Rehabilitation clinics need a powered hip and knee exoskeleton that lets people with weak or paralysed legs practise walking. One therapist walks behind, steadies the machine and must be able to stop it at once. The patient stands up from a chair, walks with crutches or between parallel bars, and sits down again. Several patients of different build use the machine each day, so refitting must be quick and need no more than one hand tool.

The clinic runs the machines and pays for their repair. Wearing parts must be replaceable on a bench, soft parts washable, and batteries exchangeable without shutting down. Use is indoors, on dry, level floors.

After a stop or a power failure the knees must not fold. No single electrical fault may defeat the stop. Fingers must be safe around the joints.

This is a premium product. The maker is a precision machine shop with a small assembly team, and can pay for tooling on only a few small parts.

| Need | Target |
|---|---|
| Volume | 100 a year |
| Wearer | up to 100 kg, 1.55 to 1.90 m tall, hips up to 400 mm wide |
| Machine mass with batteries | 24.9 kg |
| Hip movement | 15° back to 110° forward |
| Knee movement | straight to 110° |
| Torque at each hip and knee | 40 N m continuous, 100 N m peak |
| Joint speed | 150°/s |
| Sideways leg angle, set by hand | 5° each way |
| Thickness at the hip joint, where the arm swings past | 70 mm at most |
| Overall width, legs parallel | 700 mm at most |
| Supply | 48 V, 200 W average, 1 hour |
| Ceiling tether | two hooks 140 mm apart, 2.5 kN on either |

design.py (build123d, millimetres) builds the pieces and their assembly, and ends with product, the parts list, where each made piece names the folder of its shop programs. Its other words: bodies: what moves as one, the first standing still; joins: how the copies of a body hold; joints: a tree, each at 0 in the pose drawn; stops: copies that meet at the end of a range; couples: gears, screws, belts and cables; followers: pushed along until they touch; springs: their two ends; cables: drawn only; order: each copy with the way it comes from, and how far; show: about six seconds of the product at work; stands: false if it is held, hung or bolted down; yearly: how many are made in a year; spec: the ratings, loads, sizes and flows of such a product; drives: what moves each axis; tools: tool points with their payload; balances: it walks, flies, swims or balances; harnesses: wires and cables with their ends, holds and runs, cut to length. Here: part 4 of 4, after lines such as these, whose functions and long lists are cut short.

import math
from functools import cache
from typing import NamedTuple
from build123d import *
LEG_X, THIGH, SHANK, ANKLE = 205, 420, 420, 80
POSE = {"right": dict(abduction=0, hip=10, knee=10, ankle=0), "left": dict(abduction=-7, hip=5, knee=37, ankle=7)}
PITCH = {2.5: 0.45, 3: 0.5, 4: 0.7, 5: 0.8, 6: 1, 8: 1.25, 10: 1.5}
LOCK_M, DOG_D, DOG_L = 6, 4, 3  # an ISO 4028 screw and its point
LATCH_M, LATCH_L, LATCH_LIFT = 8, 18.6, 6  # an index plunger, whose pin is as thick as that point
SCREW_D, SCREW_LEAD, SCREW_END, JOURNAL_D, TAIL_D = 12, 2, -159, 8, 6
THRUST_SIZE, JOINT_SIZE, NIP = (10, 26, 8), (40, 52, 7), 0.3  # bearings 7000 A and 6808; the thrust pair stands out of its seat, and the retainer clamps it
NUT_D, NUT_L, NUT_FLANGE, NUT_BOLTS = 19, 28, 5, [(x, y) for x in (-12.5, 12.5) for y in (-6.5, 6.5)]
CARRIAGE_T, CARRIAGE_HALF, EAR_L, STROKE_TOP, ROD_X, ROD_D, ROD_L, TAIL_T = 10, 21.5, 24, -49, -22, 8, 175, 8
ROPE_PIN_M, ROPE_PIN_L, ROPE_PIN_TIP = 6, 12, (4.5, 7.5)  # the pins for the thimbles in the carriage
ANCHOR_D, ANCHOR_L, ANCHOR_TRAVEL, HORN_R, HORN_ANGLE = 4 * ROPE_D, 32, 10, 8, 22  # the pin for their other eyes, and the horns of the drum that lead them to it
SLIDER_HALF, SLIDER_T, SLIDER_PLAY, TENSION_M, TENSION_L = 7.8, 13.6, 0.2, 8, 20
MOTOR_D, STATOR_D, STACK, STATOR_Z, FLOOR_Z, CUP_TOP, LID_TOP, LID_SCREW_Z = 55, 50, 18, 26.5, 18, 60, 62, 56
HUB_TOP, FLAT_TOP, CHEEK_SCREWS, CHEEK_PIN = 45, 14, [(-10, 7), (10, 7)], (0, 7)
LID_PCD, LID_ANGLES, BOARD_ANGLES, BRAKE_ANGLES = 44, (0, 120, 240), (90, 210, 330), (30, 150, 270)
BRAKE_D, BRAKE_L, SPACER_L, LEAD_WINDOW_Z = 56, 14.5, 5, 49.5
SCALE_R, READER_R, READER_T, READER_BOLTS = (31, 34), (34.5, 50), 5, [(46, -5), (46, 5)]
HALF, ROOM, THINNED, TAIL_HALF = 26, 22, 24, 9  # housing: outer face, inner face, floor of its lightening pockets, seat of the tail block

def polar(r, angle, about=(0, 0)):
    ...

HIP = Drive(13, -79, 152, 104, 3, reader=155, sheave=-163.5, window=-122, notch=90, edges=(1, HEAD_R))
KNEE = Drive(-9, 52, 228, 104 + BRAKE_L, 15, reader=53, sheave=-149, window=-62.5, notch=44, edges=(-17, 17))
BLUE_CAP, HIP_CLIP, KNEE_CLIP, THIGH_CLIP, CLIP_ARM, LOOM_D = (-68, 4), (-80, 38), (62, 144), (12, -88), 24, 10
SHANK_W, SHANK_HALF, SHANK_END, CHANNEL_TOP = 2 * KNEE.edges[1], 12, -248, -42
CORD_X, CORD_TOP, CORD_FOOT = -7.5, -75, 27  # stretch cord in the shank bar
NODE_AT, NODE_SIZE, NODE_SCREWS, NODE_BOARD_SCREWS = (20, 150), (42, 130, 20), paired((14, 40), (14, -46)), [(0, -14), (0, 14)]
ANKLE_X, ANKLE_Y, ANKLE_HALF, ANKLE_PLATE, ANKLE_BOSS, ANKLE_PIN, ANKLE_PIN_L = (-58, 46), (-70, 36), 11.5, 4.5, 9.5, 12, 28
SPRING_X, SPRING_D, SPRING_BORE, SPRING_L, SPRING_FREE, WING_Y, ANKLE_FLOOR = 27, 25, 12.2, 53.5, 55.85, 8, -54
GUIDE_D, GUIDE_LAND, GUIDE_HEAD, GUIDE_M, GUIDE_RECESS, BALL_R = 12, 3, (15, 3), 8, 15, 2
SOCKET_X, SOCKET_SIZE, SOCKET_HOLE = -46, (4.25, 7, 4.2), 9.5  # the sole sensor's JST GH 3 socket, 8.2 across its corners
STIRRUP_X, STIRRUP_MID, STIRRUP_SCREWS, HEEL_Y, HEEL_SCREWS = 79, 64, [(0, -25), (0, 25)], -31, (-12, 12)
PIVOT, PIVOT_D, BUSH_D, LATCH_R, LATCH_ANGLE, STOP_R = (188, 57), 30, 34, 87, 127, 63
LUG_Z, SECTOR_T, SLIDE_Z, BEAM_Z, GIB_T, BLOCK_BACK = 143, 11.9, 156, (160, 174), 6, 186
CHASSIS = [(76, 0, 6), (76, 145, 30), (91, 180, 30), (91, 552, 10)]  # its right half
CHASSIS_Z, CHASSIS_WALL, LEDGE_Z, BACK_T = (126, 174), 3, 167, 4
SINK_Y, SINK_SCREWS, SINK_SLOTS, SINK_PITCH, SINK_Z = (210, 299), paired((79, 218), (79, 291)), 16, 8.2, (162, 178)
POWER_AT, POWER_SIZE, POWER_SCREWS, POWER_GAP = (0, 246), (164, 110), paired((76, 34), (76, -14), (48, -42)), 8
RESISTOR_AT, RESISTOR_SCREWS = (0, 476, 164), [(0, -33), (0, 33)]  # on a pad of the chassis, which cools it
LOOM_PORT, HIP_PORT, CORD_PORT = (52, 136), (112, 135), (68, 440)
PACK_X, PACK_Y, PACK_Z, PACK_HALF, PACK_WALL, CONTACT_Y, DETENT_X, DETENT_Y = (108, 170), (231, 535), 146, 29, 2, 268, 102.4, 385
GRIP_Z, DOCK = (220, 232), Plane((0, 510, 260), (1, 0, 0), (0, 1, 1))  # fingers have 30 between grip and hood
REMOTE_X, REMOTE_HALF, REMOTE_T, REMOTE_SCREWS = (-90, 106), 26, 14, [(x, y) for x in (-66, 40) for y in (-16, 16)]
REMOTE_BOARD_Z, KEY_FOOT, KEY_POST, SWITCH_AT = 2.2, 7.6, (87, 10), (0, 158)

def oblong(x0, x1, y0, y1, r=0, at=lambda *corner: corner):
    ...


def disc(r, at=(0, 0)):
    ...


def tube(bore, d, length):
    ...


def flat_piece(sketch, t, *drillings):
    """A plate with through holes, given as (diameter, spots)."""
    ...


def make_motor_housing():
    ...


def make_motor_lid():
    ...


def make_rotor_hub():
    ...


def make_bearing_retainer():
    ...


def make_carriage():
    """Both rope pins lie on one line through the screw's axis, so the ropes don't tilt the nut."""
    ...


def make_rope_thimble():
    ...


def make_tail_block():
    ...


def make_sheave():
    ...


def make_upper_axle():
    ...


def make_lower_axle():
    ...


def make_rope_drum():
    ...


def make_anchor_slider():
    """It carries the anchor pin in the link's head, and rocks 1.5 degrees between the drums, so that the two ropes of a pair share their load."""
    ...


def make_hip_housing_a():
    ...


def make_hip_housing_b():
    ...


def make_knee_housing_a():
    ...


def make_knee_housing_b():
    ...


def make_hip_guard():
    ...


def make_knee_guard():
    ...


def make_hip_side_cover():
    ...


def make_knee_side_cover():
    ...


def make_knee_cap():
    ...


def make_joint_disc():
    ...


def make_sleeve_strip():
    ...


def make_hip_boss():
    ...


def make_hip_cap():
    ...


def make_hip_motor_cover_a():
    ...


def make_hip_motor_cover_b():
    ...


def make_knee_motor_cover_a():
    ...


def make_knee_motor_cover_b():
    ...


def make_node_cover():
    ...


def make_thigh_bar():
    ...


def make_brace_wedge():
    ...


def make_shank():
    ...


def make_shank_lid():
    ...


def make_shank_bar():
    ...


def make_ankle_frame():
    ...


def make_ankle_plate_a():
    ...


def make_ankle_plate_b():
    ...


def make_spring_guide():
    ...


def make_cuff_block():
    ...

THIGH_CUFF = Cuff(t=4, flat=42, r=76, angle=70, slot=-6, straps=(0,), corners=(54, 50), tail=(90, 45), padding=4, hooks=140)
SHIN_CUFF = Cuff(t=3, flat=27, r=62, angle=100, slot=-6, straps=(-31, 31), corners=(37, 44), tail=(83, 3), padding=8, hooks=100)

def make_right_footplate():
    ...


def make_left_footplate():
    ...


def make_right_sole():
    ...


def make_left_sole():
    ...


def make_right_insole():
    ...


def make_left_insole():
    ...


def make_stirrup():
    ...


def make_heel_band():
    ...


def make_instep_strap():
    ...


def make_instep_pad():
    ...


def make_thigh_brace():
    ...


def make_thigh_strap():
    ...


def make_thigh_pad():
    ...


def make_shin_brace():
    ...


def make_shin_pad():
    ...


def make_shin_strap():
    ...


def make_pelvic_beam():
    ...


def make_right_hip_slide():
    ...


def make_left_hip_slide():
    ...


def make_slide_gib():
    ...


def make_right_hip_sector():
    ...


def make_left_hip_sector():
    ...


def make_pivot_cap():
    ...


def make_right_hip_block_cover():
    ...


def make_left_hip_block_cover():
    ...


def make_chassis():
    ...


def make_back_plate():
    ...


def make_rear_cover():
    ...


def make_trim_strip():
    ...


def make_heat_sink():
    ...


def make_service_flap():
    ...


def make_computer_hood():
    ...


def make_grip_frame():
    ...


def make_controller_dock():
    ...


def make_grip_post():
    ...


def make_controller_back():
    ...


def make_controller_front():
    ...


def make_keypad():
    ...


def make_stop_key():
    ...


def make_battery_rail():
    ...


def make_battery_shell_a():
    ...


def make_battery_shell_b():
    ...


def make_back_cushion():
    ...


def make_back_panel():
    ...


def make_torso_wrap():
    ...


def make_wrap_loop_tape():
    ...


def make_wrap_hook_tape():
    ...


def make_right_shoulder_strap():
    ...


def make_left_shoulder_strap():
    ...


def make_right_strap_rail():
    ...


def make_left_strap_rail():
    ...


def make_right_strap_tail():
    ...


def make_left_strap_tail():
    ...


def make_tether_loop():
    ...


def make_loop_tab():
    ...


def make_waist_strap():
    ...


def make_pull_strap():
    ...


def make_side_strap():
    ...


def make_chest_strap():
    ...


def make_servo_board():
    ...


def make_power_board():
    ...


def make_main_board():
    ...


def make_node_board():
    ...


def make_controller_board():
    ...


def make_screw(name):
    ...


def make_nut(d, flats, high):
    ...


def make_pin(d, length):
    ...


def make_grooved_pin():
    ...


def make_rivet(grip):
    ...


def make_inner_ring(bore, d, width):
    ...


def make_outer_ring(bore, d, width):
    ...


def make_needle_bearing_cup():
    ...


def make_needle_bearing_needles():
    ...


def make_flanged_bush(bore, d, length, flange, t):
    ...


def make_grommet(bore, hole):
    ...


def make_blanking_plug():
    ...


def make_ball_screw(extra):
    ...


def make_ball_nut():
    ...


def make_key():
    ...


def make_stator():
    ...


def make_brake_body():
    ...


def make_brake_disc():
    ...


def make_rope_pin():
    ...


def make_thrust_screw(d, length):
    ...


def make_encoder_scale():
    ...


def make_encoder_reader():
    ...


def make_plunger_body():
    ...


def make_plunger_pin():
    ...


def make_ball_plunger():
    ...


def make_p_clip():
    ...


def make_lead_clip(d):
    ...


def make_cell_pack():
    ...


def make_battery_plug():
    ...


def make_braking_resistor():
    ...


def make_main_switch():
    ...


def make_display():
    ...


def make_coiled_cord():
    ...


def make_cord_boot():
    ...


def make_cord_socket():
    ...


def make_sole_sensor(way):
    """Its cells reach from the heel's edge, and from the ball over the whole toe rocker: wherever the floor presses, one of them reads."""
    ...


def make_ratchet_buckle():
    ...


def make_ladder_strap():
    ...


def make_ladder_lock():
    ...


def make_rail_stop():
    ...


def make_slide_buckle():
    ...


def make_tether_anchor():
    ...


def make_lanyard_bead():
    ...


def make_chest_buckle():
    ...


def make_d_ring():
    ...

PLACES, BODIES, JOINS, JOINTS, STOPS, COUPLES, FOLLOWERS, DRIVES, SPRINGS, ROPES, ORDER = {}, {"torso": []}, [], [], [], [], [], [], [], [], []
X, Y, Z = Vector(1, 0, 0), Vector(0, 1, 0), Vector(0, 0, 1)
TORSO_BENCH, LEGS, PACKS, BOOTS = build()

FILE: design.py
# Rails
#   VBAT   48 V, 30 A peak: two packs, each through its 15 A fuse and its ideal diode on the power board (battery leads); neither feeds the other, and an empty plug is dead
#   +48V   drives, 14 A, 30 A peak: VBAT through the shunt and two switches in series that ENABLE_A and ENABLE_B hold shut, then a slow 7 A fuse to each drive (hip supplies, looms, knee supplies)
#   LIFT   knee brakes, 48 V, 0.7 A: VBAT through two such switches of its own, and a 1.5 A fuse (looms, knee supplies); it has no capacitors, and no motor feeds it
#   +12V   logic, 3 x 0.5 A for 0.3 A each: a converter for the computer and one for each leg, behind a 1 A fuse and the main switch (switch lead); each board makes its own 3.3 V
# Loads and inputs
#   motors, 4.5 A, 10.3 A peak: half bridges of the servo board on each (motor leads); their angle sensors are on that board
#   braking resistor, 2.6 A: a chopper on the power board puts it across +48V above 58 V, behind a 3 A fuse (resistor leads); it takes 150 W, and sitting down returns 100 W for 3 s;
#     if the chopper sticks, its thermal cut-out opens in half a minute
#   knee brakes, 0.35 A to lift, then chopped: low-side output of the knee's servo board, with 12 V on its gate, from LIFT through a 0.75 A fuse (brake leads); the hips leave that socket empty
#   joint encoders: SSI input of the servo board (encoder leads)
#   sole sensors: amplifier of the node board (shank lead, stretch cord, ankle lead)
#   stop key: two break contacts, RUN_A and RUN_B (coiled cord and its tails), each to a latch on the main board that drops its ENABLE (computer lead): either cuts +48V and LIFT,
#     and the knees lock. Only the start key's own line, START, sets the latches again. V_DRIVE and V_LIFT show at every start that each channel still opens
# The brakes lift only under power: a wearer leaves a dead machine by its straps.
# The coiled cord, its two boots and its two tails are one cable, whose cores run through

LEG_BUS = [("+48V", "AWG18 red silicone", 3.5), ("GND", "AWG18 black silicone", 3.5), ("+12V", "AWG26 orange silicone", 0.15),
           ("CANH", "AWG26 yellow silicone", 0.05), ("CANL", "AWG26 green silicone", 0.05), ("LIFT", "AWG26 blue silicone", 0.35)]
PHASES = [(net, f"AWG22 {colour} silicone", 4.5) for net, colour in zip("UVW", ("red", "white", "black"))]
COMPUTER_LEAD = ("+12V", "GND", "CANH", "CANL", "ENABLE_A", "ENABLE_B", "V_PACK", "I_PACK", "V_DRIVE", "V_LIFT")
CORD_CORES = ("+12V", "GND", "RUN_A", "CANH", "CANL", "RUN_B", "START")
HARNESSES = []


def signals(size, *nets):
    return [(net, size.replace(" ", f" {colour} "), 0.2) for net, colour in zip(nets, ("red", "black", "yellow", "green", "blue", "white", "grey", "orange", "violet", "brown"))]


def harness(name, after, a, b, wires, *runs, holds=None):
    """Wires from end a to end b, pin for pin."""
    HARNESSES.append({"name": name, "after": after, "ends": {"a": a, "b": b}, "holds": holds or {}, "runs": list(runs),
                      "wires": [[net, f"a.{k}", f"b.{k}", size, amps] for k, (net, size, amps) in enumerate(wires, 1)]})


def header(board, ref, **more):
    return {"board": board, "ref": ref, **more}


def terminal(bench, copy, by, at, out, row, **more):
    return {"on": copy, "by": by, "at": bench.point(*at), "out": bench.way(out), "row": bench.way(row), **more}


def taped(bench, copy, at, along):
    return {"by": "tape", "on": copy, "at": bench.point(*at), "along": bench.way(along)}


def led(bench, *points):
    return [bench.point(*p) for p in points]


def twisted(*via):
    return {"via": list(via), "cover": "twisted"}


def wire_drive(name, housing, drive, parts):
    unit, board, top = parts["unit"], parts["board"], LID_TOP + BRAKE_L * (drive is KNEE)
    if drive is HIP:
        phases = [top, *led(unit, (-30.5, 0, 56), (-30.5, 1, top + 10), (-30, 2, top + 25), (-26, 2, top + 30))]
    else:  # round the plug and into it from behind, where the dome is higher
        phases = [90, *led(unit, (-30.5, 0, 56), (-30, -6, top), (-27, -9, top + 11), (-19, -9, top + 15), (-12, -3, top + 19), (-12.5, 2, top + 25), (-17, 2, top + 28))]
    harness(f"{name} motor leads", board, terminal(unit, parts["stator"], "lead", (-21, 0, LEAD_WINDOW_Z), -X, Y, pitch=1.8), header(board, "J2", fitted_in_place=True), PHASES, ["a", *phases, "b"])
    start = terminal(housing.on(Rot(0, 0, drive.reader)), parts["reader"], "lead", (READER_R[1] - 4, 0, READER_T - ROOM), Z, X, pitch=0.8)
    if drive is HIP:
        hold, way = taped(unit, parts["halves"][-1], (45.5, 3, -46), Z), [90, *led(unit, (41, 4, -116), (42, 2, -90)), "wall", 85, *led(unit, (41, 2, -18))]
    else:
        hold, way = taped(housing, parts["halves"][-1], (22.9, 159.6, -3), (0.35, 0.94, 0)), [131, *led(housing, (24, 46, -4), (20, 120, -3)), "wall", 102, *led(unit, (41, 0, -20))]
        harness(f"{name} brake leads", board, terminal(unit.on(Rot(0, 0, 140)), parts["brake"], "lead", (BRAKE_D / 2, 0, top - 5), X, Y, pitch=1.2), header(board, "J4"),
                signals("AWG26 silicone", "COIL", "BRAKE"), ["a", 42, *led(unit, (-25.5, 21, top + 3), (-24, 20, top + 17), (-20, 18.5, top + 22)), "b"])
    harness(f"{name} encoder lead", f"@{name.lower()} cartridge", start, header(board, "J3"), signals("AWG30 PTFE", "+3V3", "GND", "SSI_CLK", "SSI_DATA"),
            twisted("a", *way, *led(unit, (30.4, 3, -4)), "motor", top + 11, *led(unit, (30.4, 4, top + 10), (27, 6, top + 21)), "b"),
            holds={"wall": hold, "motor": taped(unit, parts["case"], (28.4, 3, 30), Z)})


def wire_leg(side, leg):
    s, hip, thigh, knee, shank, node = (leg[k] for k in ("s", "hip", "thigh", "knee", "shank", "node"))
    hip_unit, knee_unit, torso, hand, after = leg["hip_unit"], leg["knee_unit"], TORSO_BENCH, side.title(), leg["saddles"][-1]["by"]
    wire_drive(f"{hand} hip", hip, HIP, hip_unit)
    wire_drive(f"{hand} knee", knee, KNEE, knee_unit)
    loom_port, hip_port = ({"by": by, "at": torso.point(s * (CHASSIS[0][0] - CHASSIS_WALL / 2), *port), "along": torso.way(X * s)} for by, port in zip(leg["grommets"], (LOOM_PORT, HIP_PORT)))
    outlet = lambda number: header("Power board-1", f"J{number + (s < 0)}", fitted_in_place=True, keyed="the four outlets are alike, and any lead works in any")
    fused = lambda number: [(f"DRIVE{number + (s < 0)}>+48V", *LEG_BUS[0][1:]), LEG_BUS[1], (f"+12V_{hand[0]}>+12V", *LEG_BUS[2][1:]), *LEG_BUS[3:]]

    unit = hip_unit["unit"]
    harness(f"{hand} hip supply", after, outlet(3), header(hip_unit["board"], "J1"), fused(3)[:-1],
            twisted("a", 105, *led(torso, (s * 34, 150, 146), (s * 48, 117, 136)), "port"),
            {"via": ["port", 178, *led(torso, (s * 100, 128, 130), (s * 126, 150, 128), (s * 152, 112, 130)), "shelf"], "cover": "braid"},
            twisted("shelf", 71, *led(unit, (-29, -3, -20), (-29.5, -9, 0)), "motor", 89, *led(unit, (-29.5, -10, 60), (-28, -11, 78), (-18, -13, 91), (-7, -16, 93)), "b"),
            holds={"port": hip_port, "shelf": leg["saddles"][0], "motor": taped(unit, hip_unit["case"], (-28.5, -9.5, 30), Z)})
    harness(f"{hand} loom", after, outlet(5), header(leg["board"], "J1"), fused(5),
            twisted("a", 86, "bridge", 100, *led(torso, (s * 24, 66, 143), (s * 50, 53, 136)), "port"),
            {"via": ["port", 190, *led(torso, (s * 105, 30, 134), (s * 135, 14, 134), (s * 165, 42, 122)), "hip",
                     300, *led(hip, (-50, 72, -s * 28), (-5, 84, s * 5), (40, 55, s * 37), (52, -15, s * 35)), "thigh",
                     243, *led(thigh, (18, -135, s * 26), (4, -178, s * 42), (48, -218, s * 54)), "knee",
                     270, *led(knee, (108, 80, s * 37), (100, 22, s * 38), (60, 2, s * 38), (26, 34, s * 37)), "box"], "cover": "conduit 7"},
            ["box", 21, "b"],
            holds={"bridge": taped(torso, "Chassis-1", (s * 12, 100, BEAM_Z[0] - 7), -Y), "port": loom_port, **dict(zip(("hip", "thigh", "knee"), leg["clips"])),
                   "box": {"by": leg["node cover"], "after": leg["node cover"], "at": node.point(0, 3 - NODE_SIZE[1] / 2, 4 + LOOM_D / 2), "along": node.way(Y)}})
    unit = knee_unit["unit"]
    harness(f"{hand} knee supply", leg["board"], header(leg["board"], "J2", keyed="both plugs carry the same nets"), header(knee_unit["board"], "J1"), LEG_BUS,
            {"via": ["a", 121, *led(knee, (22, 214, s * 34), (28, 228, s * 31), (36, 230, s * 14), (44, 229, s * 2)), *led(unit, (31, 0, 8)), "motor"], "cover": "braid"},
            twisted("motor", 97, *led(unit, (28, -13, 73), (27, -13, 93), (18, -14, 106), (7, -16, 108)), "b"),
            holds={"motor": taped(unit, knee_unit["case"], (28.4, -10, 35), Z)})
    sole = signals("AWG28 silicone", "+3V3", "HEEL", "BALL")
    harness(f"{hand} shank lead", leg["board"], header(leg["board"], "J3"), terminal(shank, leg["upper_socket"], "JST GH 3", (-SHANK_W / 2, CORD_TOP, 0), -X, Y), sole,
            {"via": ["a", 125, *led(node, (-14, -31, 9), (-12, -38, 5), (-7.5, -46, 3), (-11, -62, 2.5)), "knee", 92, *led(knee, (-4, -16, s * 44)), "shank",
                     55, *led(shank, (-14, -76, s * 17), (-28, -77, s * 11)), "b"], "cover": "sleeve"},
            holds=dict(zip(("knee", "shank"), leg["saddles"][1:])))
    foot = leg["foot"]
    harness(f"{hand} ankle lead", leg["sensor"], terminal(leg["bar"], leg["socket"], "JST GH 3", (-SHANK_W / 2, CORD_FOOT, 0), -X, Y),
            terminal(foot, leg["sensor"], "JST GH 3", (SOCKET_X, ANKLE_FLOOR + 5, 0), Y, Z), sole, ["a", 100, *led(foot, (-38, 25, 0), (-45, 0, 3), (-43, -25, -3)), "b"])


def wire_torso():
    torso, power, main, dock = TORSO_BENCH, "Power board-1", "Main board-1", TORSO_BENCH.on(DOCK.location)
    for k, (hand, s, pack) in enumerate(zip(("Right", "Left"), (1, -1), PACKS), 1):
        harness(f"{hand} battery lead", f"@{hand.lower()} battery rail", terminal(pack["bench"], pack["plug"], "solder", (94, CONTACT_Y - 12, 0), -X, Z, pitch=4),
                header(power, f"J{k}", keyed="both inlets are alike"), [("GND", "AWG16 black silicone", 8), (f"PACK_{hand[0]}", "AWG16 red silicone", 8)],
                ["a", 125, *led(torso, (s * 76, 262, 141), (s * 72, 300, 135), (s * 68, 325, 138), (s * 60, 328, 150)), "b"])
    x, y, z = RESISTOR_AT
    harness("Resistor leads", "Braking resistor-1", terminal(torso, "Braking resistor-1", "lead", (x, y - 28, z - 9), -Y, X, pitch=2.5), header(power, "J9"),
            [("DUMP_FEED", "AWG22 red silicone", 1), ("DUMP", "AWG22 white silicone", 1)], twisted("a", 95, "wall", 75, "b"),
            holds={"wall": taped(torso, "Chassis-1", (-36, 370, CHASSIS_Z[1] - 3.8), -Y)})
    cord = signals("AWG26 silicone", *CORD_CORES)
    harness("Computer lead", main, header(power, "J7"), header(main, "J1"), signals("AWG26 silicone", *COMPUTER_LEAD), twisted("a", 145, *led(torso, (-12, 360, 160), (-12, 412, 168), (-12, 422, 180)), "b"))
    harness("Switch lead", "Main switch-1", header(power, "J8"), terminal(torso, "Main switch-1", "solder", (SWITCH_AT[0], CHASSIS[-1][1] - 18.6, SWITCH_AT[1]), -Y, Z, pitch=5),
            signals("AWG24 silicone", "AUX", "AUX_ON"), twisted("a", 95, "low", 95, "high", 70, "b"),
            holds={name: taped(torso, "Chassis-1", (26, y, CHASSIS_Z[1] - 3.5), Y) for name, y in (("low", 390), ("high", 484))})
    harness("Cord tail", BOOTS[0], terminal(torso, BOOTS[0], "lead", (*CORD_PORT, CHASSIS_Z[1] - 4), -Z, Y, pitch=1.2), header(main, "J2", fitted_in_place=True), cord,
            ["a", 100, *led(torso, (60, 434, 158), (24, 416, 162), (13, 418, 176)), "b"])
    harness("Controller tail", "Controller board-1", terminal(dock, BOOTS[1], "lead", (REMOTE_X[1] - 4, 0, -6), -X, Y, pitch=1.2), header("Controller board-1", "J1", fitted_in_place=True), cord, ["a", 27, "b"])


for leg_side in LEGS:
    wire_leg(leg_side, LEGS[leg_side])
wire_torso()


def copies(piece, shape):
    return [place * shape for place in PLACES[piece]]


if __name__ == "__main__":
    assembly = Compound(children=[
        *copies("Pelvic beam", make_pelvic_beam()),  # Pelvic beam
        *copies("Right hip slide", make_right_hip_slide()),  # Right hip slide
        *copies("Left hip slide", make_left_hip_slide()),  # Left hip slide
        *copies("Slide gib", make_slide_gib()),  # Slide gib

        *copies("Right hip sector", make_right_hip_sector()),  # Right hip sector
        *copies("Left hip sector", make_left_hip_sector()),  # Left hip sector
        *copies("Hip housing A", make_hip_housing_a()),  # Hip housing A
        *copies("Hip housing B", make_hip_housing_b()),  # Hip housing B
        *copies("Knee housing A", make_knee_housing_a()),  # Knee housing A
        *copies("Knee housing B", make_knee_housing_b()),  # Knee housing B
        *copies("Carriage", make_carriage()),  # Carriage
        *copies("Tail block", make_tail_block()),  # Tail block
        *copies("Rope thimble", make_rope_thimble()),  # Rope thimble
        *copies("Rope drum", make_rope_drum()),  # Rope drum
        *copies("Anchor slider", make_anchor_slider()),  # Anchor slider
        *copies("Thigh bar", make_thigh_bar()),  # Thigh bar
        *copies("Shank", make_shank()),  # Shank
        *copies("Shank lid", make_shank_lid()),  # Shank lid
        *copies("Shank bar", make_shank_bar()),  # Shank bar
        *copies("Ankle frame", make_ankle_frame()),  # Ankle frame
        *copies("Ankle plate A", make_ankle_plate_a()),  # Ankle plate A
        *copies("Ankle plate B", make_ankle_plate_b()),  # Ankle plate B
        *copies("Right footplate", make_right_footplate()),  # Right footplate
        *copies("Left footplate", make_left_footplate()),  # Left footplate
        *copies("Chassis", make_chassis()),  # Chassis
        *copies("Heat sink", make_heat_sink()),  # Heat sink
        *copies("Trim strip", make_trim_strip()),  # Trim strip
        *copies("Motor housing", make_motor_housing()),  # Motor housing
        *copies("Motor lid", make_motor_lid()),  # Motor lid
        *copies("Pivot cap", make_pivot_cap()),  # Pivot cap
        *copies("Brace wedge", make_brace_wedge()),  # Brace wedge
        *copies("Cuff block", make_cuff_block()),  # Cuff block
        *copies("Grip post", make_grip_post()),  # Grip post
        *copies("Hip cap", make_hip_cap()),  # Hip cap
        *copies("Battery rail", make_battery_rail()),  # Battery rail
        *copies("Thigh brace", make_thigh_brace()),  # Thigh brace
        *copies("Shin brace", make_shin_brace()),  # Shin brace
        *copies("Rotor hub", make_rotor_hub()),  # Rotor hub
        *copies("Sheave", make_sheave()),  # Sheave
        *copies("Bearing retainer", make_bearing_retainer()),  # Bearing retainer
        *copies("Upper axle", make_upper_axle()),  # Upper axle
        *copies("Lower axle", make_lower_axle()),  # Lower axle
        *copies("Back plate", make_back_plate()),  # Back plate
        *copies("Rear cover", make_rear_cover()),  # Rear cover
        *copies("Hip side cover", make_hip_side_cover()),  # Hip side cover
        *copies("Knee side cover", make_knee_side_cover()),  # Knee side cover
        *copies("Knee cap", make_knee_cap()),  # Knee cap
        *copies("Joint disc", make_joint_disc()),  # Joint disc
        *copies("Sleeve strip", make_sleeve_strip()),  # Sleeve strip
        *copies("Hip boss", make_hip_boss()),  # Hip boss
        *copies("Grip frame", make_grip_frame()),  # Grip frame
        *copies("Controller dock", make_controller_dock()),  # Controller dock
        *copies("Hip motor cover A", make_hip_motor_cover_a()),  # Hip motor cover A
        *copies("Hip motor cover B", make_hip_motor_cover_b()),  # Hip motor cover B
        *copies("Knee motor cover A", make_knee_motor_cover_a()),  # Knee motor cover A
        *copies("Knee motor cover B", make_knee_motor_cover_b()),  # Knee motor cover B
        *copies("Computer hood", make_computer_hood()),  # Computer hood
        *copies("Service flap", make_service_flap()),  # Service flap
        *copies("Node cover", make_node_cover()),  # Node cover
        *copies("Hip guard", make_hip_guard()),  # Hip guard
        *copies("Knee guard", make_knee_guard()),  # Knee guard
        *copies("Right hip block cover", make_right_hip_block_cover()),  # Right hip block cover
        *copies("Left hip block cover", make_left_hip_block_cover()),  # Left hip block cover
        *copies("Controller back", make_controller_back()),  # Controller back
        *copies("Controller front", make_controller_front()),  # Controller front
        *copies("Battery shell A", make_battery_shell_a()),  # Battery shell A
        *copies("Battery shell B", make_battery_shell_b()),  # Battery shell B
        *copies("Keypad", make_keypad()),  # Keypad
        *copies("Stop key", make_stop_key()),  # Stop key
        *copies("Stirrup", make_stirrup()),  # Stirrup
        *copies("Heel band", make_heel_band()),  # Heel band
        *copies("Right sole", make_right_sole()),  # Right sole
        *copies("Left sole", make_left_sole()),  # Left sole
        *copies("Right insole", make_right_insole()),  # Right insole
        *copies("Left insole", make_left_insole()),  # Left insole
        *copies("Back cushion", make_back_cushion()),  # Back cushion
        *copies("Shin pad", make_shin_pad()),  # Shin pad
        *copies("Back panel", make_back_panel()),  # Back panel
        *copies("Torso wrap", make_torso_wrap()),  # Torso wrap
        *copies("Right shoulder strap", make_right_shoulder_strap()),  # Right shoulder strap
        *copies("Left shoulder strap", make_left_shoulder_strap()),  # Left shoulder strap
        *copies("Right strap tail", make_right_strap_tail()),  # Right strap tail
        *copies("Left strap tail", make_left_strap_tail()),  # Left strap tail
        *copies("Tether loop", make_tether_loop()),  # Tether loop
        *copies("Waist strap", make_waist_strap()),  # Waist strap
        *copies("Loop tab", make_loop_tab()),  # Loop tab
        *copies("Pull strap", make_pull_strap()),  # Pull strap
        *copies("Side strap", make_side_strap()),  # Side strap
        *copies("Chest strap", make_chest_strap()),  # Chest strap
        *copies("Thigh strap", make_thigh_strap()),  # Thigh strap
        *copies("Shin strap", make_shin_strap()),  # Shin strap
        *copies("Instep pad", make_instep_pad()),  # Instep pad
        *copies("Thigh pad", make_thigh_pad()),  # Thigh pad
        *copies("Instep strap", make_instep_strap()),  # Instep strap
        *copies("Right strap rail", make_right_strap_rail()),  # Right strap rail
        *copies("Left strap rail", make_left_strap_rail()),  # Left strap rail
        *copies("Servo board", make_servo_board()),  # Servo board
        *copies("Power board", make_power_board()),  # Power board
        *copies("Main board", make_main_board()),  # Main board
        *copies("Node board", make_node_board()),  # Node board
        *copies("Controller board", make_controller_board()),  # Controller board
        *copies("Motor stator", make_stator()),  # Motor stator
        *copies("Motor rotor", tube(26, 33.8, STACK + 1)),  # Motor rotor
        *copies("Hip ball screw", make_ball_screw(0)),  # Hip ball screw
        *copies("Knee ball screw", make_ball_screw(BRAKE_L)),  # Knee ball screw
        *copies("Ball nut", make_ball_nut()),  # Ball nut
        *copies("Brake body", make_brake_body()),  # Brake body
        *copies("Brake disc", make_brake_disc()),  # Brake disc
        *copies("Thrust bearing inner ring", make_inner_ring(*THRUST_SIZE)),  # Thrust bearing inner ring
        *copies("Thrust bearing outer ring", make_outer_ring(*THRUST_SIZE)),  # Thrust bearing outer ring
        *copies("Tail bearing inner ring", make_inner_ring(6, 13, 5)),  # Tail bearing inner ring
        *copies("Tail bearing outer ring", make_outer_ring(6, 13, 5)),  # Tail bearing outer ring
        *copies("Joint bearing inner ring", make_inner_ring(*JOINT_SIZE)),  # Joint bearing inner ring
        *copies("Joint bearing outer ring", make_outer_ring(*JOINT_SIZE)),  # Joint bearing outer ring
        *copies("Needle bearing cup", make_needle_bearing_cup()),  # Needle bearing cup
        *copies("Needle bearing needles", make_needle_bearing_needles()),  # Needle bearing needles
        *copies("Guide rod", make_pin(ROD_D - 0.025, ROD_L)),  # Guide rod
        *copies("Guide bush", tube(ROD_D + 0.05, ROD_D + 2, EAR_L - 1)),  # Guide bush
        *copies("Pivot bush", make_flanged_bush(PIVOT_D + 0.02, BUSH_D, 11, 41, 1)),  # Pivot bush
        *copies("Ankle bush", make_flanged_bush(ANKLE_PIN + 0.05, ANKLE_PIN + 4, 5.5, 21, 2.9)),  # Ankle bush
        *copies("Ankle washer", tube(ANKLE_PIN + 0.1, 18, 0.5)),  # Ankle washer
        *copies("Ankle spring", tube(SPRING_BORE, SPRING_D, SPRING_L)),  # Ankle spring
        *copies("Spring guide", make_spring_guide()),  # Spring guide
        *copies("Thrust screw", make_thrust_screw(6, 16)),  # Thrust screw
        *copies("Tension screw", make_thrust_screw(TENSION_M, TENSION_L)),  # Tension screw
        *copies("Key", make_key()),  # Key
        *copies("Lock nut", make_nut(8, 14, 6.5)),  # Lock nut
        *copies("Ear nut", make_nut(5, 8, 6.2)),  # Ear nut
        *copies("Rope pin", make_rope_pin()),  # Rope pin
        *copies("Blanking plug", make_blanking_plug()),  # Blanking plug
        *copies("Ear washer", tube(5.3, 15, 1.2)),  # Ear washer
        *copies("Grooved pin", make_grooved_pin()),  # Grooved pin
        *copies("Anchor pin", make_pin(ANCHOR_D, ANCHOR_L)),  # Anchor pin
        *copies("Encoder magnet", flat_piece(disc(3), 2.5)),  # Encoder magnet
        *copies("Encoder scale", make_encoder_scale()),  # Encoder scale
        *copies("Encoder reader", make_encoder_reader()),  # Encoder reader
        *copies("Plunger body", make_plunger_body()),  # Plunger body
        *copies("Plunger pin", make_plunger_pin()),  # Plunger pin
        *copies("Ball plunger", make_ball_plunger()),  # Ball plunger
        *copies("Cell pack", make_cell_pack()),  # Cell pack
        *copies("Battery plug", make_battery_plug()),  # Battery plug
        *copies("Thermal pad", flat_piece(oblong(-50, 50, -18, 18), SINK_Z[0] - LEDGE_Z + POWER_GAP)),  # Thermal pad
        *copies("Braking resistor", make_braking_resistor()),  # Braking resistor
        *copies("Short spacer", tube(3.2, 5.5, SPACER_L)),  # Short spacer
        *copies("Long spacer", tube(3.2, 5.5, POWER_GAP)),  # Long spacer
        *copies("Display", make_display()),  # Display
        *copies("Main switch", make_main_switch()),  # Main switch
        *copies("Switch nut", make_nut(6, 8, 1.6)),  # Switch nut
        *copies("Dock magnet", flat_piece(disc(6), 3)),  # Dock magnet
        *copies("Coiled cord", make_coiled_cord()),  # Coiled cord
        *copies("Cord boot", make_cord_boot()),  # Cord boot
        *copies("Stretch cord", tube(2, 6, CORD_TOP + SHANK - CORD_FOOT - 7)),  # Stretch cord
        *copies("Cord socket", make_cord_socket()),  # Cord socket
        *copies("Right sole sensor", make_sole_sensor(1)),  # Right sole sensor
        *copies("Left sole sensor", make_sole_sensor(-1)),  # Left sole sensor
        *copies("Cable clip", make_p_clip()),  # Cable clip
        *copies("Lead clip 2.5", make_lead_clip(2.5)),  # Lead clip 2.5
        *copies("Lead clip 5", make_lead_clip(5)),  # Lead clip 5
        *copies("Large grommet", make_grommet(LOOM_D, 13)),  # Large grommet
        *copies("Small grommet", make_grommet(5, 10)),  # Small grommet
        *copies("Ratchet buckle", make_ratchet_buckle()),  # Ratchet buckle
        *copies("Ladder strap", make_ladder_strap()),  # Ladder strap
        *copies("Slide buckle", make_slide_buckle()),  # Slide buckle
        *copies("Tether anchor", make_tether_anchor()),  # Tether anchor
        *copies("Ladder lock", make_ladder_lock()),  # Ladder lock
        *copies("Rail stop", make_rail_stop()),  # Rail stop
        *copies("Chest buckle", make_chest_buckle()),  # Chest buckle
        *copies("D-ring", make_d_ring()),  # D-ring
        *copies("Thigh loop tape", THIGH_CUFF.loop_tape()),  # Thigh loop tape
        *copies("Thigh hook tape", THIGH_CUFF.hook_tape()),  # Thigh hook tape
        *copies("Thigh binding", THIGH_CUFF.binding()),  # Thigh binding
        *copies("Shin loop tape", SHIN_CUFF.loop_tape()),  # Shin loop tape
        *copies("Shin hook tape", SHIN_CUFF.hook_tape()),  # Shin hook tape
        *copies("Wrap loop tape", make_wrap_loop_tape()),  # Wrap loop tape
        *copies("Wrap hook tape", make_wrap_hook_tape()),  # Wrap hook tape
        *copies("Lanyard bead", make_lanyard_bead()),  # Lanyard bead
        *copies("Rivet 4x4", make_rivet(4)),  # Rivet 4x4
        *copies("Rivet 4x4.5", make_rivet(4.5)),  # Rivet 4x4.5
        *copies("Rivet 4x5", make_rivet(5)),  # Rivet 4x5
        *copies("Strap washer M3", tube(3.2, 12, 1)),  # Strap washer M3
        *copies("Strap washer M4", tube(4.3, 12, 1)),  # Strap washer M4
        *copies("Dowel 5x10", make_pin(5, 10)),  # Dowel 5x10
        *copies("Dowel 5x14", make_pin(5, 14)),  # Dowel 5x14
        *copies("Dowel 5x30", make_pin(5, 30)),  # Dowel 5x30
        *copies("Dowel 6x28", make_pin(6, 28)),  # Dowel 6x28
        *copies("Dowel 12x28", make_pin(ANKLE_PIN, ANKLE_PIN_L)),  # Dowel 12x28
        *copies("Button screw M3x5", make_screw("ISO7380 M3x5")),  # Button screw M3x5
        *copies("Button screw M3x6", make_screw("ISO7380 M3x6")),  # Button screw M3x6
        *copies("Button screw M3x8", make_screw("ISO7380 M3x8")),  # Button screw M3x8
        *copies("Button screw M3x10", make_screw("ISO7380 M3x10")),  # Button screw M3x10
        *copies("Button screw M3x12", make_screw("ISO7380 M3x12")),  # Button screw M3x12
        *copies("Button screw M4x6", make_screw("ISO7380 M4x6")),  # Button screw M4x6
        *copies("Button screw M4x8", make_screw("ISO7380 M4x8")),  # Button screw M4x8
        *copies("Button screw M4x10", make_screw("ISO7380 M4x10")),  # Button screw M4x10
        *copies("Button screw M4x12", make_screw("ISO7380 M4x12")),  # Button screw M4x12
        *copies("Button screw M4x16", make_screw("ISO7380 M4x16")),  # Button screw M4x16
        *copies("Button screw M5x10", make_screw("ISO7380 M5x10")),  # Button screw M5x10
        *copies("Button screw M5x20", make_screw("ISO7380 M5x20")),  # Button screw M5x20
        *copies("Button screw M5x25", make_screw("ISO7380 M5x25")),  # Button screw M5x25
        *copies("Button screw M6x12", make_screw("ISO7380 M6x12")),  # Button screw M6x12
        *copies("Button screw M8x12", make_screw("ISO7380 M8x12")),  # Button screw M8x12
        *copies("Cap screw M2.5x8", make_screw("ISO4762 M2.5x8")),  # Cap screw M2.5x8
        *copies("Cap screw M3x12", make_screw("ISO4762 M3x12")),  # Cap screw M3x12
        *copies("Cap screw M3x16", make_screw("ISO4762 M3x16")),  # Cap screw M3x16
        *copies("Cap screw M3x20", make_screw("ISO4762 M3x20")),  # Cap screw M3x20
        *copies("Cap screw M4x12", make_screw("ISO4762 M4x12")),  # Cap screw M4x12
        *copies("Cap screw M4x30", make_screw("ISO4762 M4x30")),  # Cap screw M4x30
        *copies("Cap screw M5x12", make_screw("ISO4762 M5x12")),  # Cap screw M5x12
        *copies("Cap screw M5x20", make_screw("ISO4762 M5x20")),  # Cap screw M5x20
        *copies("Cap screw M5x35", make_screw("ISO4762 M5x35")),  # Cap screw M5x35
        *copies("Cap screw M5x60", make_screw("ISO4762 M5x60")),  # Cap screw M5x60
        *copies("Cap screw M6x16", make_screw("ISO4762 M6x16")),  # Cap screw M6x16
        *copies("Cap screw M6x20", make_screw("ISO4762 M6x20")),  # Cap screw M6x20
        *copies("Dog screw M6x10", make_screw("ISO4028 M6x10")),  # Dog screw M6x10
        *copies("Dog screw M6x16", make_screw("ISO4028 M6x16")),  # Dog screw M6x16
        *copies("Dog screw M6x20", make_screw("ISO4028 M6x20")),  # Dog screw M6x20
        *copies("Flat screw M3x5", make_screw("ISO10642 M3x5")),  # Flat screw M3x5
        *copies("Flat screw M3x8", make_screw("ISO10642 M3x8")),  # Flat screw M3x8
        *copies("Flat screw M4x12", make_screw("ISO10642 M4x12")),  # Flat screw M4x12
        *copies("Flat screw M4x16", make_screw("ISO10642 M4x16")),  # Flat screw M4x16
        *copies("Flat screw M5x14", make_screw("ISO10642 M5x14")),  # Flat screw M5x14
        *copies("Tapping screw 2.9x6.5", make_screw("TAPPING 2.9x6.5")),  # Tapping screw 2.9x6.5
        *copies("Tapping screw 2.9x13", make_screw("TAPPING 2.9x13")),  # Tapping screw 2.9x13
        *copies("Tapping screw 2.9x25", make_screw("TAPPING 2.9x25")),  # Tapping screw 2.9x25
    ])


def made(material, finish, *names):
    return {name: {"folder": name.lower().replace(" ", "_"), "material": material, "finish": finish} for name in names}


def bought(name, material, finish, grams, *threads):
    return {"bought": name, "material": material, "finish": finish, "grams": grams, **({"threads": list(threads)} if threads else {})}


def thread(male, d, pitch, start, end):
    return {"male": male, "d": d, "pitch": pitch, "from": list(start), "to": list(end)}


def stride(right_hip, right_knee, left_hip, left_knee, seconds):
    angles = {("right", "hip"): right_hip, ("right", "knee"): right_knee, ("left", "hip"): left_hip, ("left", "knee"): left_knee}
    return {"move": {f"{side} {joint}": a - POSE[side][joint] for (side, joint), a in angles.items()}, "seconds": seconds}


def from_the_torso_out(body="torso"):
    return [j for joint in JOINTS if joint["on"] == body for j in (joint, *from_the_torso_out(joint["moves"]))]


ALLOY, HARD_ALLOY = "aluminium 6061-T6", "aluminium 7075-T6"
LAMINATE = "phenolic laminate"
BLACK, SHELL, CLOTH = "#1c1c1e anodised aluminium", "#1e1e20 plastic", "#161617 fabric"
MOTOR = "frameless torque motor 50 x 18, bore 26, 48 V, 0.12 N m/A, 0.54 N m, 1.5 N m peak"
BALL_SCREW = "ground ball screw and nut 12 x 2, thread 157 long, dynamic rating 3.6 kN, static 8.9 kN, ends machined"
BRAKE = "thin spring-applied brake 1.3 N m, 48 V, 17 W to lift and 1.5 W to hold, bore 6, 56 x 14.5"
THRUST_BEARING = "angular contact ball bearing 7000 A, 10 x 26 x 8, paired, C 5.3 kN, C0 2.6 kN"
JOINT_BEARING = "sealed deep groove ball bearing 6808, 40 x 52 x 7, C 6.3 kN, C0 5.5 kN"
NEEDLE_BEARING = "drawn cup needle bearing HK1812, 18 x 24 x 12, C 8.1 kN, C0 10.9 kN"
PLUNGER = "index plunger M8, hardened pin 4, 5.6 kN in shear, travel 6, spring return"
COILED_CORD = "coiled cable 7 x 0.14 mm2 with moulded boots"
CLOSURE = "low-profile sew-on polyamide hook-and-loop tape, 40 wide, cut to length"
SCREW_THREADS = thread(True, SCREW_D, SCREW_LEAD, (0, 0, SCREW_END + 1), (0, 0, -1)), thread(True, JOURNAL_D, 1, (0, 0, HUB_TOP - 2), (0, 0, HUB_TOP + 7))
STANDARDS = {"Cap screw": "ISO4762", "Button screw": "ISO7380", "Flat screw": "ISO10642", "Tapping screw": "TAPPING"}

product = {
    "name": "Gait rehabilitation exoskeleton",
    "yearly": 100,
    "pieces": {
        **made(HARD_ALLOY, BLACK, "Pelvic beam", "Right hip slide", "Left hip slide", "Slide gib", "Right hip sector", "Left hip sector", "Hip housing A", "Hip housing B", "Knee housing A",
               "Knee housing B", "Carriage", "Tail block", "Rope drum", "Thigh bar", "Shank", "Shank lid", "Shank bar", "Ankle frame", "Ankle plate A", "Ankle plate B", "Right footplate", "Left footplate"),
        **made(ALLOY, BLACK, "Chassis", "Heat sink", "Trim strip", "Motor housing", "Motor lid", "Pivot cap", "Brace wedge", "Cuff block", "Grip post", "Grip frame"),
        **made(ALLOY, "#1496dc anodised aluminium", "Hip cap"),
        **made("aluminium 6063-T6", BLACK, "Battery rail"),
        **made(HARD_ALLOY, BLACK, "Thigh brace", "Shin brace"),
        **made(HARD_ALLOY, "#55524c anodised aluminium", "Rotor hub", "Sheave", "Anchor slider"),
        **made(HARD_ALLOY, "aluminium", "Bearing retainer"),
        **made("bearing steel 100Cr6", "steel", "Upper axle", "Lower axle"),
        **made("case-hardening steel 16MnCr5", "steel", "Spring guide"),
        **made(LAMINATE, "#232325 plastic", "Back plate", "Rear cover", "Hip side cover", "Knee side cover", "Knee cap", "Joint disc", "Sleeve strip"),
        **made("ABS", SHELL, "Hip motor cover A", "Hip motor cover B", "Knee motor cover A", "Knee motor cover B", "Computer hood", "Node cover", "Right hip block cover",
               "Left hip block cover", "Controller back", "Controller front", "Controller dock", "Hip guard", "Knee guard", "Hip boss"),
        **made("ABS V0", SHELL, "Battery shell A", "Battery shell B"),
        **made("silicone", "#d8d8d0 rubber", "Keypad"),
        **made("silicone", "#f0b81c rubber", "Stop key"),
        **made("PP", SHELL, "Stirrup", "Heel band"),
        **made("rubber NBR", "black rubber", "Right sole", "Left sole", "Service flap"),
        **made("rubber NBR", "#3c3a39 rubber", "Right insole", "Left insole"),
        **made("foam", CLOTH, "Back cushion", "Shin pad"),
        **made("fabric", CLOTH, "Back panel", "Torso wrap", "Right shoulder strap", "Left shoulder strap", "Right strap tail", "Left strap tail", "Waist strap", "Loop tab",
               "Pull strap", "Side strap", "Chest strap", "Thigh strap", "Shin strap", "Instep pad", "Thigh pad", "Instep strap"),
        **made("fabric", "#1496dc fabric", "Right strap rail", "Left strap rail"),
        **made("FR4", "green", "Servo board", "Power board", "Main board", "Node board", "Controller board"),
        **made(HARD_ALLOY, "#55524c anodised aluminium", "Rope thimble"),
        "Motor stator": bought(MOTOR, "laminated silicon steel", "copper", 141),
        "Motor rotor": bought(MOTOR, "steel ring with neodymium magnets", "nickel", 52),
        "Hip ball screw": bought(BALL_SCREW, "bearing steel", "bright steel", 155, *SCREW_THREADS),
        "Knee ball screw": bought(BALL_SCREW, "bearing steel", "bright steel", 162, *SCREW_THREADS),
        "Ball nut": bought(BALL_SCREW, "bearing steel", "grey steel", 50, thread(False, SCREW_D, SCREW_LEAD, (0, 0, NUT_FLANGE - NUT_L), (0, 0, NUT_FLANGE))),
        "Brake body": bought(BRAKE, "mild steel S235", "zinc steel", 165, *[thread(False, 3, 0.5, (*polar(LID_PCD / 2, a), BRAKE_L), (*polar(LID_PCD / 2, a), BRAKE_L - 7)) for a in BOARD_ANGLES]),
        "Brake disc": bought(BRAKE, "steel hub, aluminium disc with linings", "black", 14),
        "Thrust bearing inner ring": bought(THRUST_BEARING, "bearing steel", "steel", 6),
        "Thrust bearing outer ring": bought(THRUST_BEARING, "bearing steel", "steel", 13),
        "Tail bearing inner ring": {"bought": "BEARING 686"},
        "Tail bearing outer ring": {"bought": "BEARING 686"},
        "Joint bearing inner ring": bought(JOINT_BEARING, "bearing steel", "steel", 12),
        "Joint bearing outer ring": bought(JOINT_BEARING, "bearing steel", "steel", 20),
        "Needle bearing cup": bought(NEEDLE_BEARING, "case-hardened sheet steel", "bright steel", 5.5),
        "Needle bearing needles": bought(NEEDLE_BEARING, "bearing steel 100Cr6 needles in a steel cage", "bright steel", 7.5),
        "Guide rod": bought("hardened and ground shaft 8 f7 x 175", "hardened shaft steel", "bright steel", 69),
        "Guide bush": bought("wrapped composite bush 8 x 10 x 23", "bronze", "bronze", 5),
        "Pivot bush": bought("flanged plain bush 30 x 34 x 12, flange 41, bronze", "bronze", "bronze", 24),
        "Ankle bush": bought("flanged sintered bush 12 x 16 x 8.4, flange 21", "sintered bronze", "bronze", 8),
        "Ankle washer": bought("shim ring DIN 988, 12 x 18 x 0.5", "spring steel", "steel", 0.5),
        "Ankle spring": bought(f"disc spring stack DIN 2093 A 25, 27 single discs on a hardened shim, free length {SPRING_FREE}, 270 N/mm", "spring steel", "blackened steel", 120),
        "Thrust screw": bought("ball-point set screw M6 x 16 with flatted swivel ball, 6 kN, with locking patch", "alloy steel 42CrMo4", "blackened steel", 2.5,
                               thread(True, 6, PITCH[6], (0, 0, 16 - BALL_R), (0, 0, -1))),
        "Key": bought("parallel key DIN 6885 B 2 x 2 x 10", "steel C45", "steel", 0.3),
        "Lock nut": bought("ball screw lock nut M8 x 1, 14 x 6.5, with locking screw", "steel C45", "blackened steel", 6, thread(False, JOURNAL_D, 1, (0, 0, 0), (0, 0, 6.5))),
        "Ear nut": {"bought": "ISO7040 M5"},
        "Rope pin": bought("long-tip socket set screw M6 x 12, ground tip 4.5 x 7.5, 45H, with locking patch", "alloy steel 42CrMo4", "blackened steel", 1.8,
                           thread(True, ROPE_PIN_M, PITCH[ROPE_PIN_M], (0, 0, 0), (0, 0, ROPE_PIN_TIP[1] - ROPE_PIN_L))),
        "Tension screw": bought("ball-point set screw M8 x 20 with flatted swivel ball, 9 kN, with locking patch", "alloy steel 42CrMo4", "blackened steel", 5.5,
                                thread(True, TENSION_M, PITCH[TENSION_M], (0, 0, TENSION_L - BALL_R), (0, 0, -1))),
        "Blanking plug": bought("ribbed blanking plug for a 24 mm hole", "HDPE", "black plastic", 0.8),
        "Ear washer": bought("large washer ISO 7093, 5.3 x 15 x 1.2", "stainless steel 304", "blackened steel", 1.5),
        "Grooved pin": bought("centre-grooved pin ISO 8742, 5 x 20, heat-treated to 45 HRC", "alloy steel 42CrMo4", "zinc steel", 3),
        "Anchor pin": bought(f"hardened dowel pin ISO 8734, {ANCHOR_D} m6 x {ANCHOR_L}", "bearing steel 100Cr6", "steel", 28.3),
        "Encoder magnet": bought("diametric encoder magnet 6 x 2.5", "neodymium", "nickel", 0.5),
        "Encoder scale": bought("absolute magnetic arc scale 68 x 170 degrees", "steel", "dark grey", 8),
        "Encoder reader": bought("absolute magnetic encoder reader, 3.3 V, SSI, 16 bit", "aluminium", "aluminium", 4),
        "Plunger body": bought(PLUNGER, "stainless steel 303", "stainless steel", 7, thread(True, LATCH_M, PITCH[LATCH_M], (0, 0, 0), (0, 0, -LATCH_L))),
        "Plunger pin": bought(PLUNGER, "stainless steel 420", "stainless steel", 11),
        "Ball plunger": bought("ball plunger M6 x 14, ball 3.5, travel 1, 11 to 18 N, with locking patch", "steel", "blackened steel", 2, thread(True, 6, 1, (0, 0, 0), (0, 0, -14))),
        "Cell pack": bought("lithium-ion battery pack 48 V 2.5 Ah, 15 x 26650 LiFePO4, with protection board, thermistor, 20 A fuse and XT60 socket", "cells in a PC holder", "#3f8f5a plastic", 1150),
        "Battery plug": bought("XT60 panel plug with side entry", "PA6", "#e0b020 plastic", 9, thread(False, 3, 0.5, (94, CONTACT_Y - 28, 0), (101, CONTACT_Y - 28, 0))),
        "Thermal pad": bought("thermal pad 100 x 36 x 3", "silicone", "#8fa0b8 plastic", 28),
        "Braking resistor": bought("aluminium-clad braking resistor 22 ohm, 50 W, 250 W for 5 s, 76 x 28 x 17, with leads and a thermal cut-out in series (opens at 102 C, 5 A, 60 V DC)", "aluminium", "aluminium", 47),
        "Short spacer": bought("spacer sleeve 3.2 x 5.5 x 5", "aluminium", "aluminium", 0.2),
        "Long spacer": bought("spacer sleeve 3.2 x 5.5 x 8", "aluminium", "aluminium", 0.3),
        "Display": bought("lit graphic LCD module 160 x 48 dots, 94 x 32, 3.3 V, I2C", "glass", "#dcecff plastic", 30),
        "Main switch": bought("miniature toggle switch SPST 3 A with locking lever (pull to unlock), bushing M6 x 0.75", "brass C360", "chrome", 5, thread(True, 6, 0.75, (0, 0, 4.5), (0, 0, -CHASSIS_WALL))),
        "Switch nut": bought("thin panel nut M6 x 0.75", "brass C360", "chrome", 0.4, thread(False, 6, 0.75, (0, 0, 0), (0, 0, 1.6))),
        "Dock magnet": {"bought": "MAGNET 12x3"},
        "Coiled cord": bought(COILED_CORD, "TPU", "black rubber", 60),
        "Cord boot": bought(COILED_CORD, "TPU", "black rubber", 2),
        "Stretch cord": bought("retractile spiral cable 3 x 0.05 mm2, coil 6", "TPU", "black rubber", 9),
        "Cord socket": bought("moulded end of the spiral cable, with JST GH 3 socket", "PA6", "black plastic", 1),
        "Right sole sensor": bought("force-sensing foil, heel and forefoot cells, right, with JST GH 3 socket", "PET", "black plastic", 5),
        "Left sole sensor": bought("force-sensing foil, heel and forefoot cells, left, with JST GH 3 socket", "PET", "black plastic", 5),
        "Cable clip": bought("long-tab P-clip 10 mm, band 12 wide, M4", "stainless steel 304", "blackened steel", 7),
        "Lead clip 2.5": bought("self-adhesive cable clip 2.5 mm", "PA6", "black plastic", 0.2),
        "Lead clip 5": bought("self-adhesive cable clip 5 mm", "PA6", "black plastic", 0.2),
        "Large grommet": bought("gripping rubber grommet 10 x 13", "rubber CR", "black rubber", 1),
        "Small grommet": bought("gripping rubber grommet 5 x 10", "rubber CR", "black rubber", 1),
        "Ratchet buckle": bought("binding ratchet buckle 28 wide", "aluminium", "aluminium", 28, thread(False, 4, 0.7, (0, 0, 0), (0, 0, 5))),
        "Ladder strap": bought("toothed ladder strap 20 x 180 for a binding ratchet", "TPU", "black plastic", 10),
        "Slide buckle": bought("three-bar webbing slide clip 25 mm", "acetal (POM)", "#303032 plastic", 3),
        "Tether anchor": bought("forged saddle clamp for 19 x 2 webbing, 2 x M5, 6 kN", "stainless steel 316", "blackened steel", 13),
        "Ladder lock": bought("ladder-lock buckle 25 mm", "acetal (POM)", "black plastic", 4),
        "Rail stop": bought("sew-on end stop for sternum strap piping", "acetal (POM)", "#303032 plastic", 1.5),
        "Chest buckle": bought("side-release chest buckle 20 mm", "acetal (POM)", "black plastic", 7),
        "D-ring": bought("D-ring for 38 mm webbing", "acetal (POM)", "#303032 plastic", 3),
        **{f"{kind} tape": bought(CLOSURE, "fabric", CLOTH, grams) for kind, grams in
           {"Thigh loop": 7, "Thigh hook": 2, "Shin loop": 5, "Shin hook": 1.3, "Wrap loop": 6, "Wrap hook": 1.5}.items()},
        "Thigh binding": bought("polyester edge binding, cut to length", "fabric", CLOTH, 0.8),
        "Tether loop": bought("sewn loop sling EN 566, 22 kN, of 19 mm tubular polyamide webbing", "fabric", CLOTH, 8),
        "Lanyard bead": bought("lanyard slider bead", "brass C360", "nickel", 2),
        **{name: {"bought": name.upper().replace("X", "x")} for name in PLACES if name.startswith("Rivet 4")},
        "Strap washer M3": bought("large washer 3.2 x 12 x 1", "stainless steel 304", "blackened steel", 0.8),
        "Strap washer M4": bought("large washer ISO 7093, 4.3 x 12 x 1", "stainless steel 304", "blackened steel", 0.8),
        "Dowel 5x10": {"bought": "ISO2338 5x10"},
        "Dowel 5x14": {"bought": "ISO2338 5x14"},
        "Dowel 5x30": {"bought": "ISO2338 5x30"},
        "Dowel 6x28": {"bought": "ISO2338 6x28"},
        "Dowel 12x28": {"bought": "ISO2338 12x28"},
        **{f"Dog screw M6x{n}": bought(f"dog-point socket screw ISO 4028 M6 x {n}, 45H, with locking patch", "alloy steel 42CrMo4", "zinc steel", 0.17 * n,
                                       thread(True, LOCK_M, PITCH[LOCK_M], (0, 0, 0), (0, 0, DOG_L - n))) for n in (10, 16, 20)},
        **{name: {"bought": f"{STANDARDS[kind]} {size}"} for name in PLACES for kind, _, size in [name.rpartition(" ")] if kind in STANDARDS},
    },
    "bodies": BODIES,
    "joins": JOINS,  # screws in metal go in with medium thread locker
    "joints": from_the_torso_out(),
    "stops": STOPS,
    "couples": COUPLES,
    "followers": FOLLOWERS,
    "drives": DRIVES,
    "springs": SPRINGS,
    "cables": ROPES,
    "harnesses": HARNESSES,
    "order": ORDER,
    # A wearer of 100 kg, who stands on his own feet: shank and foot are put on each footplate, and the rest in the harness
    "tools": [{"on": "Back plate-1", "at": TORSO_BENCH.point(0, 250, 0), "payload_kg": 88},
              *[{"on": leg["plate"], "at": leg["foot"].point(40, ANKLE_Y[0], -leg["s"] * STIRRUP_MID), "payload_kg": 6} for leg in LEGS.values()]],
    "balances": True,  # it walks, but the balance comes from the wearer's crutches and the therapist
    "stands": False,  # empty, it is held by its grip frame or hangs by its tether loops
    "show": [stride(4, 4, 32, 62, 0.9), stride(-6, 8, 24, 8, 0.7), stride(5, 42, 8, 8, 0.8), stride(34, 64, 3, 6, 0.8), stride(24, 8, -6, 10, 0.7),
             stride(6, 8, 80, 85, 1.3), stride(10, 10, 5, 37, 1.1)],
    "spec": {"grams": 24900, "volts": 48, "watts": 200, "run_hours": 1},
}
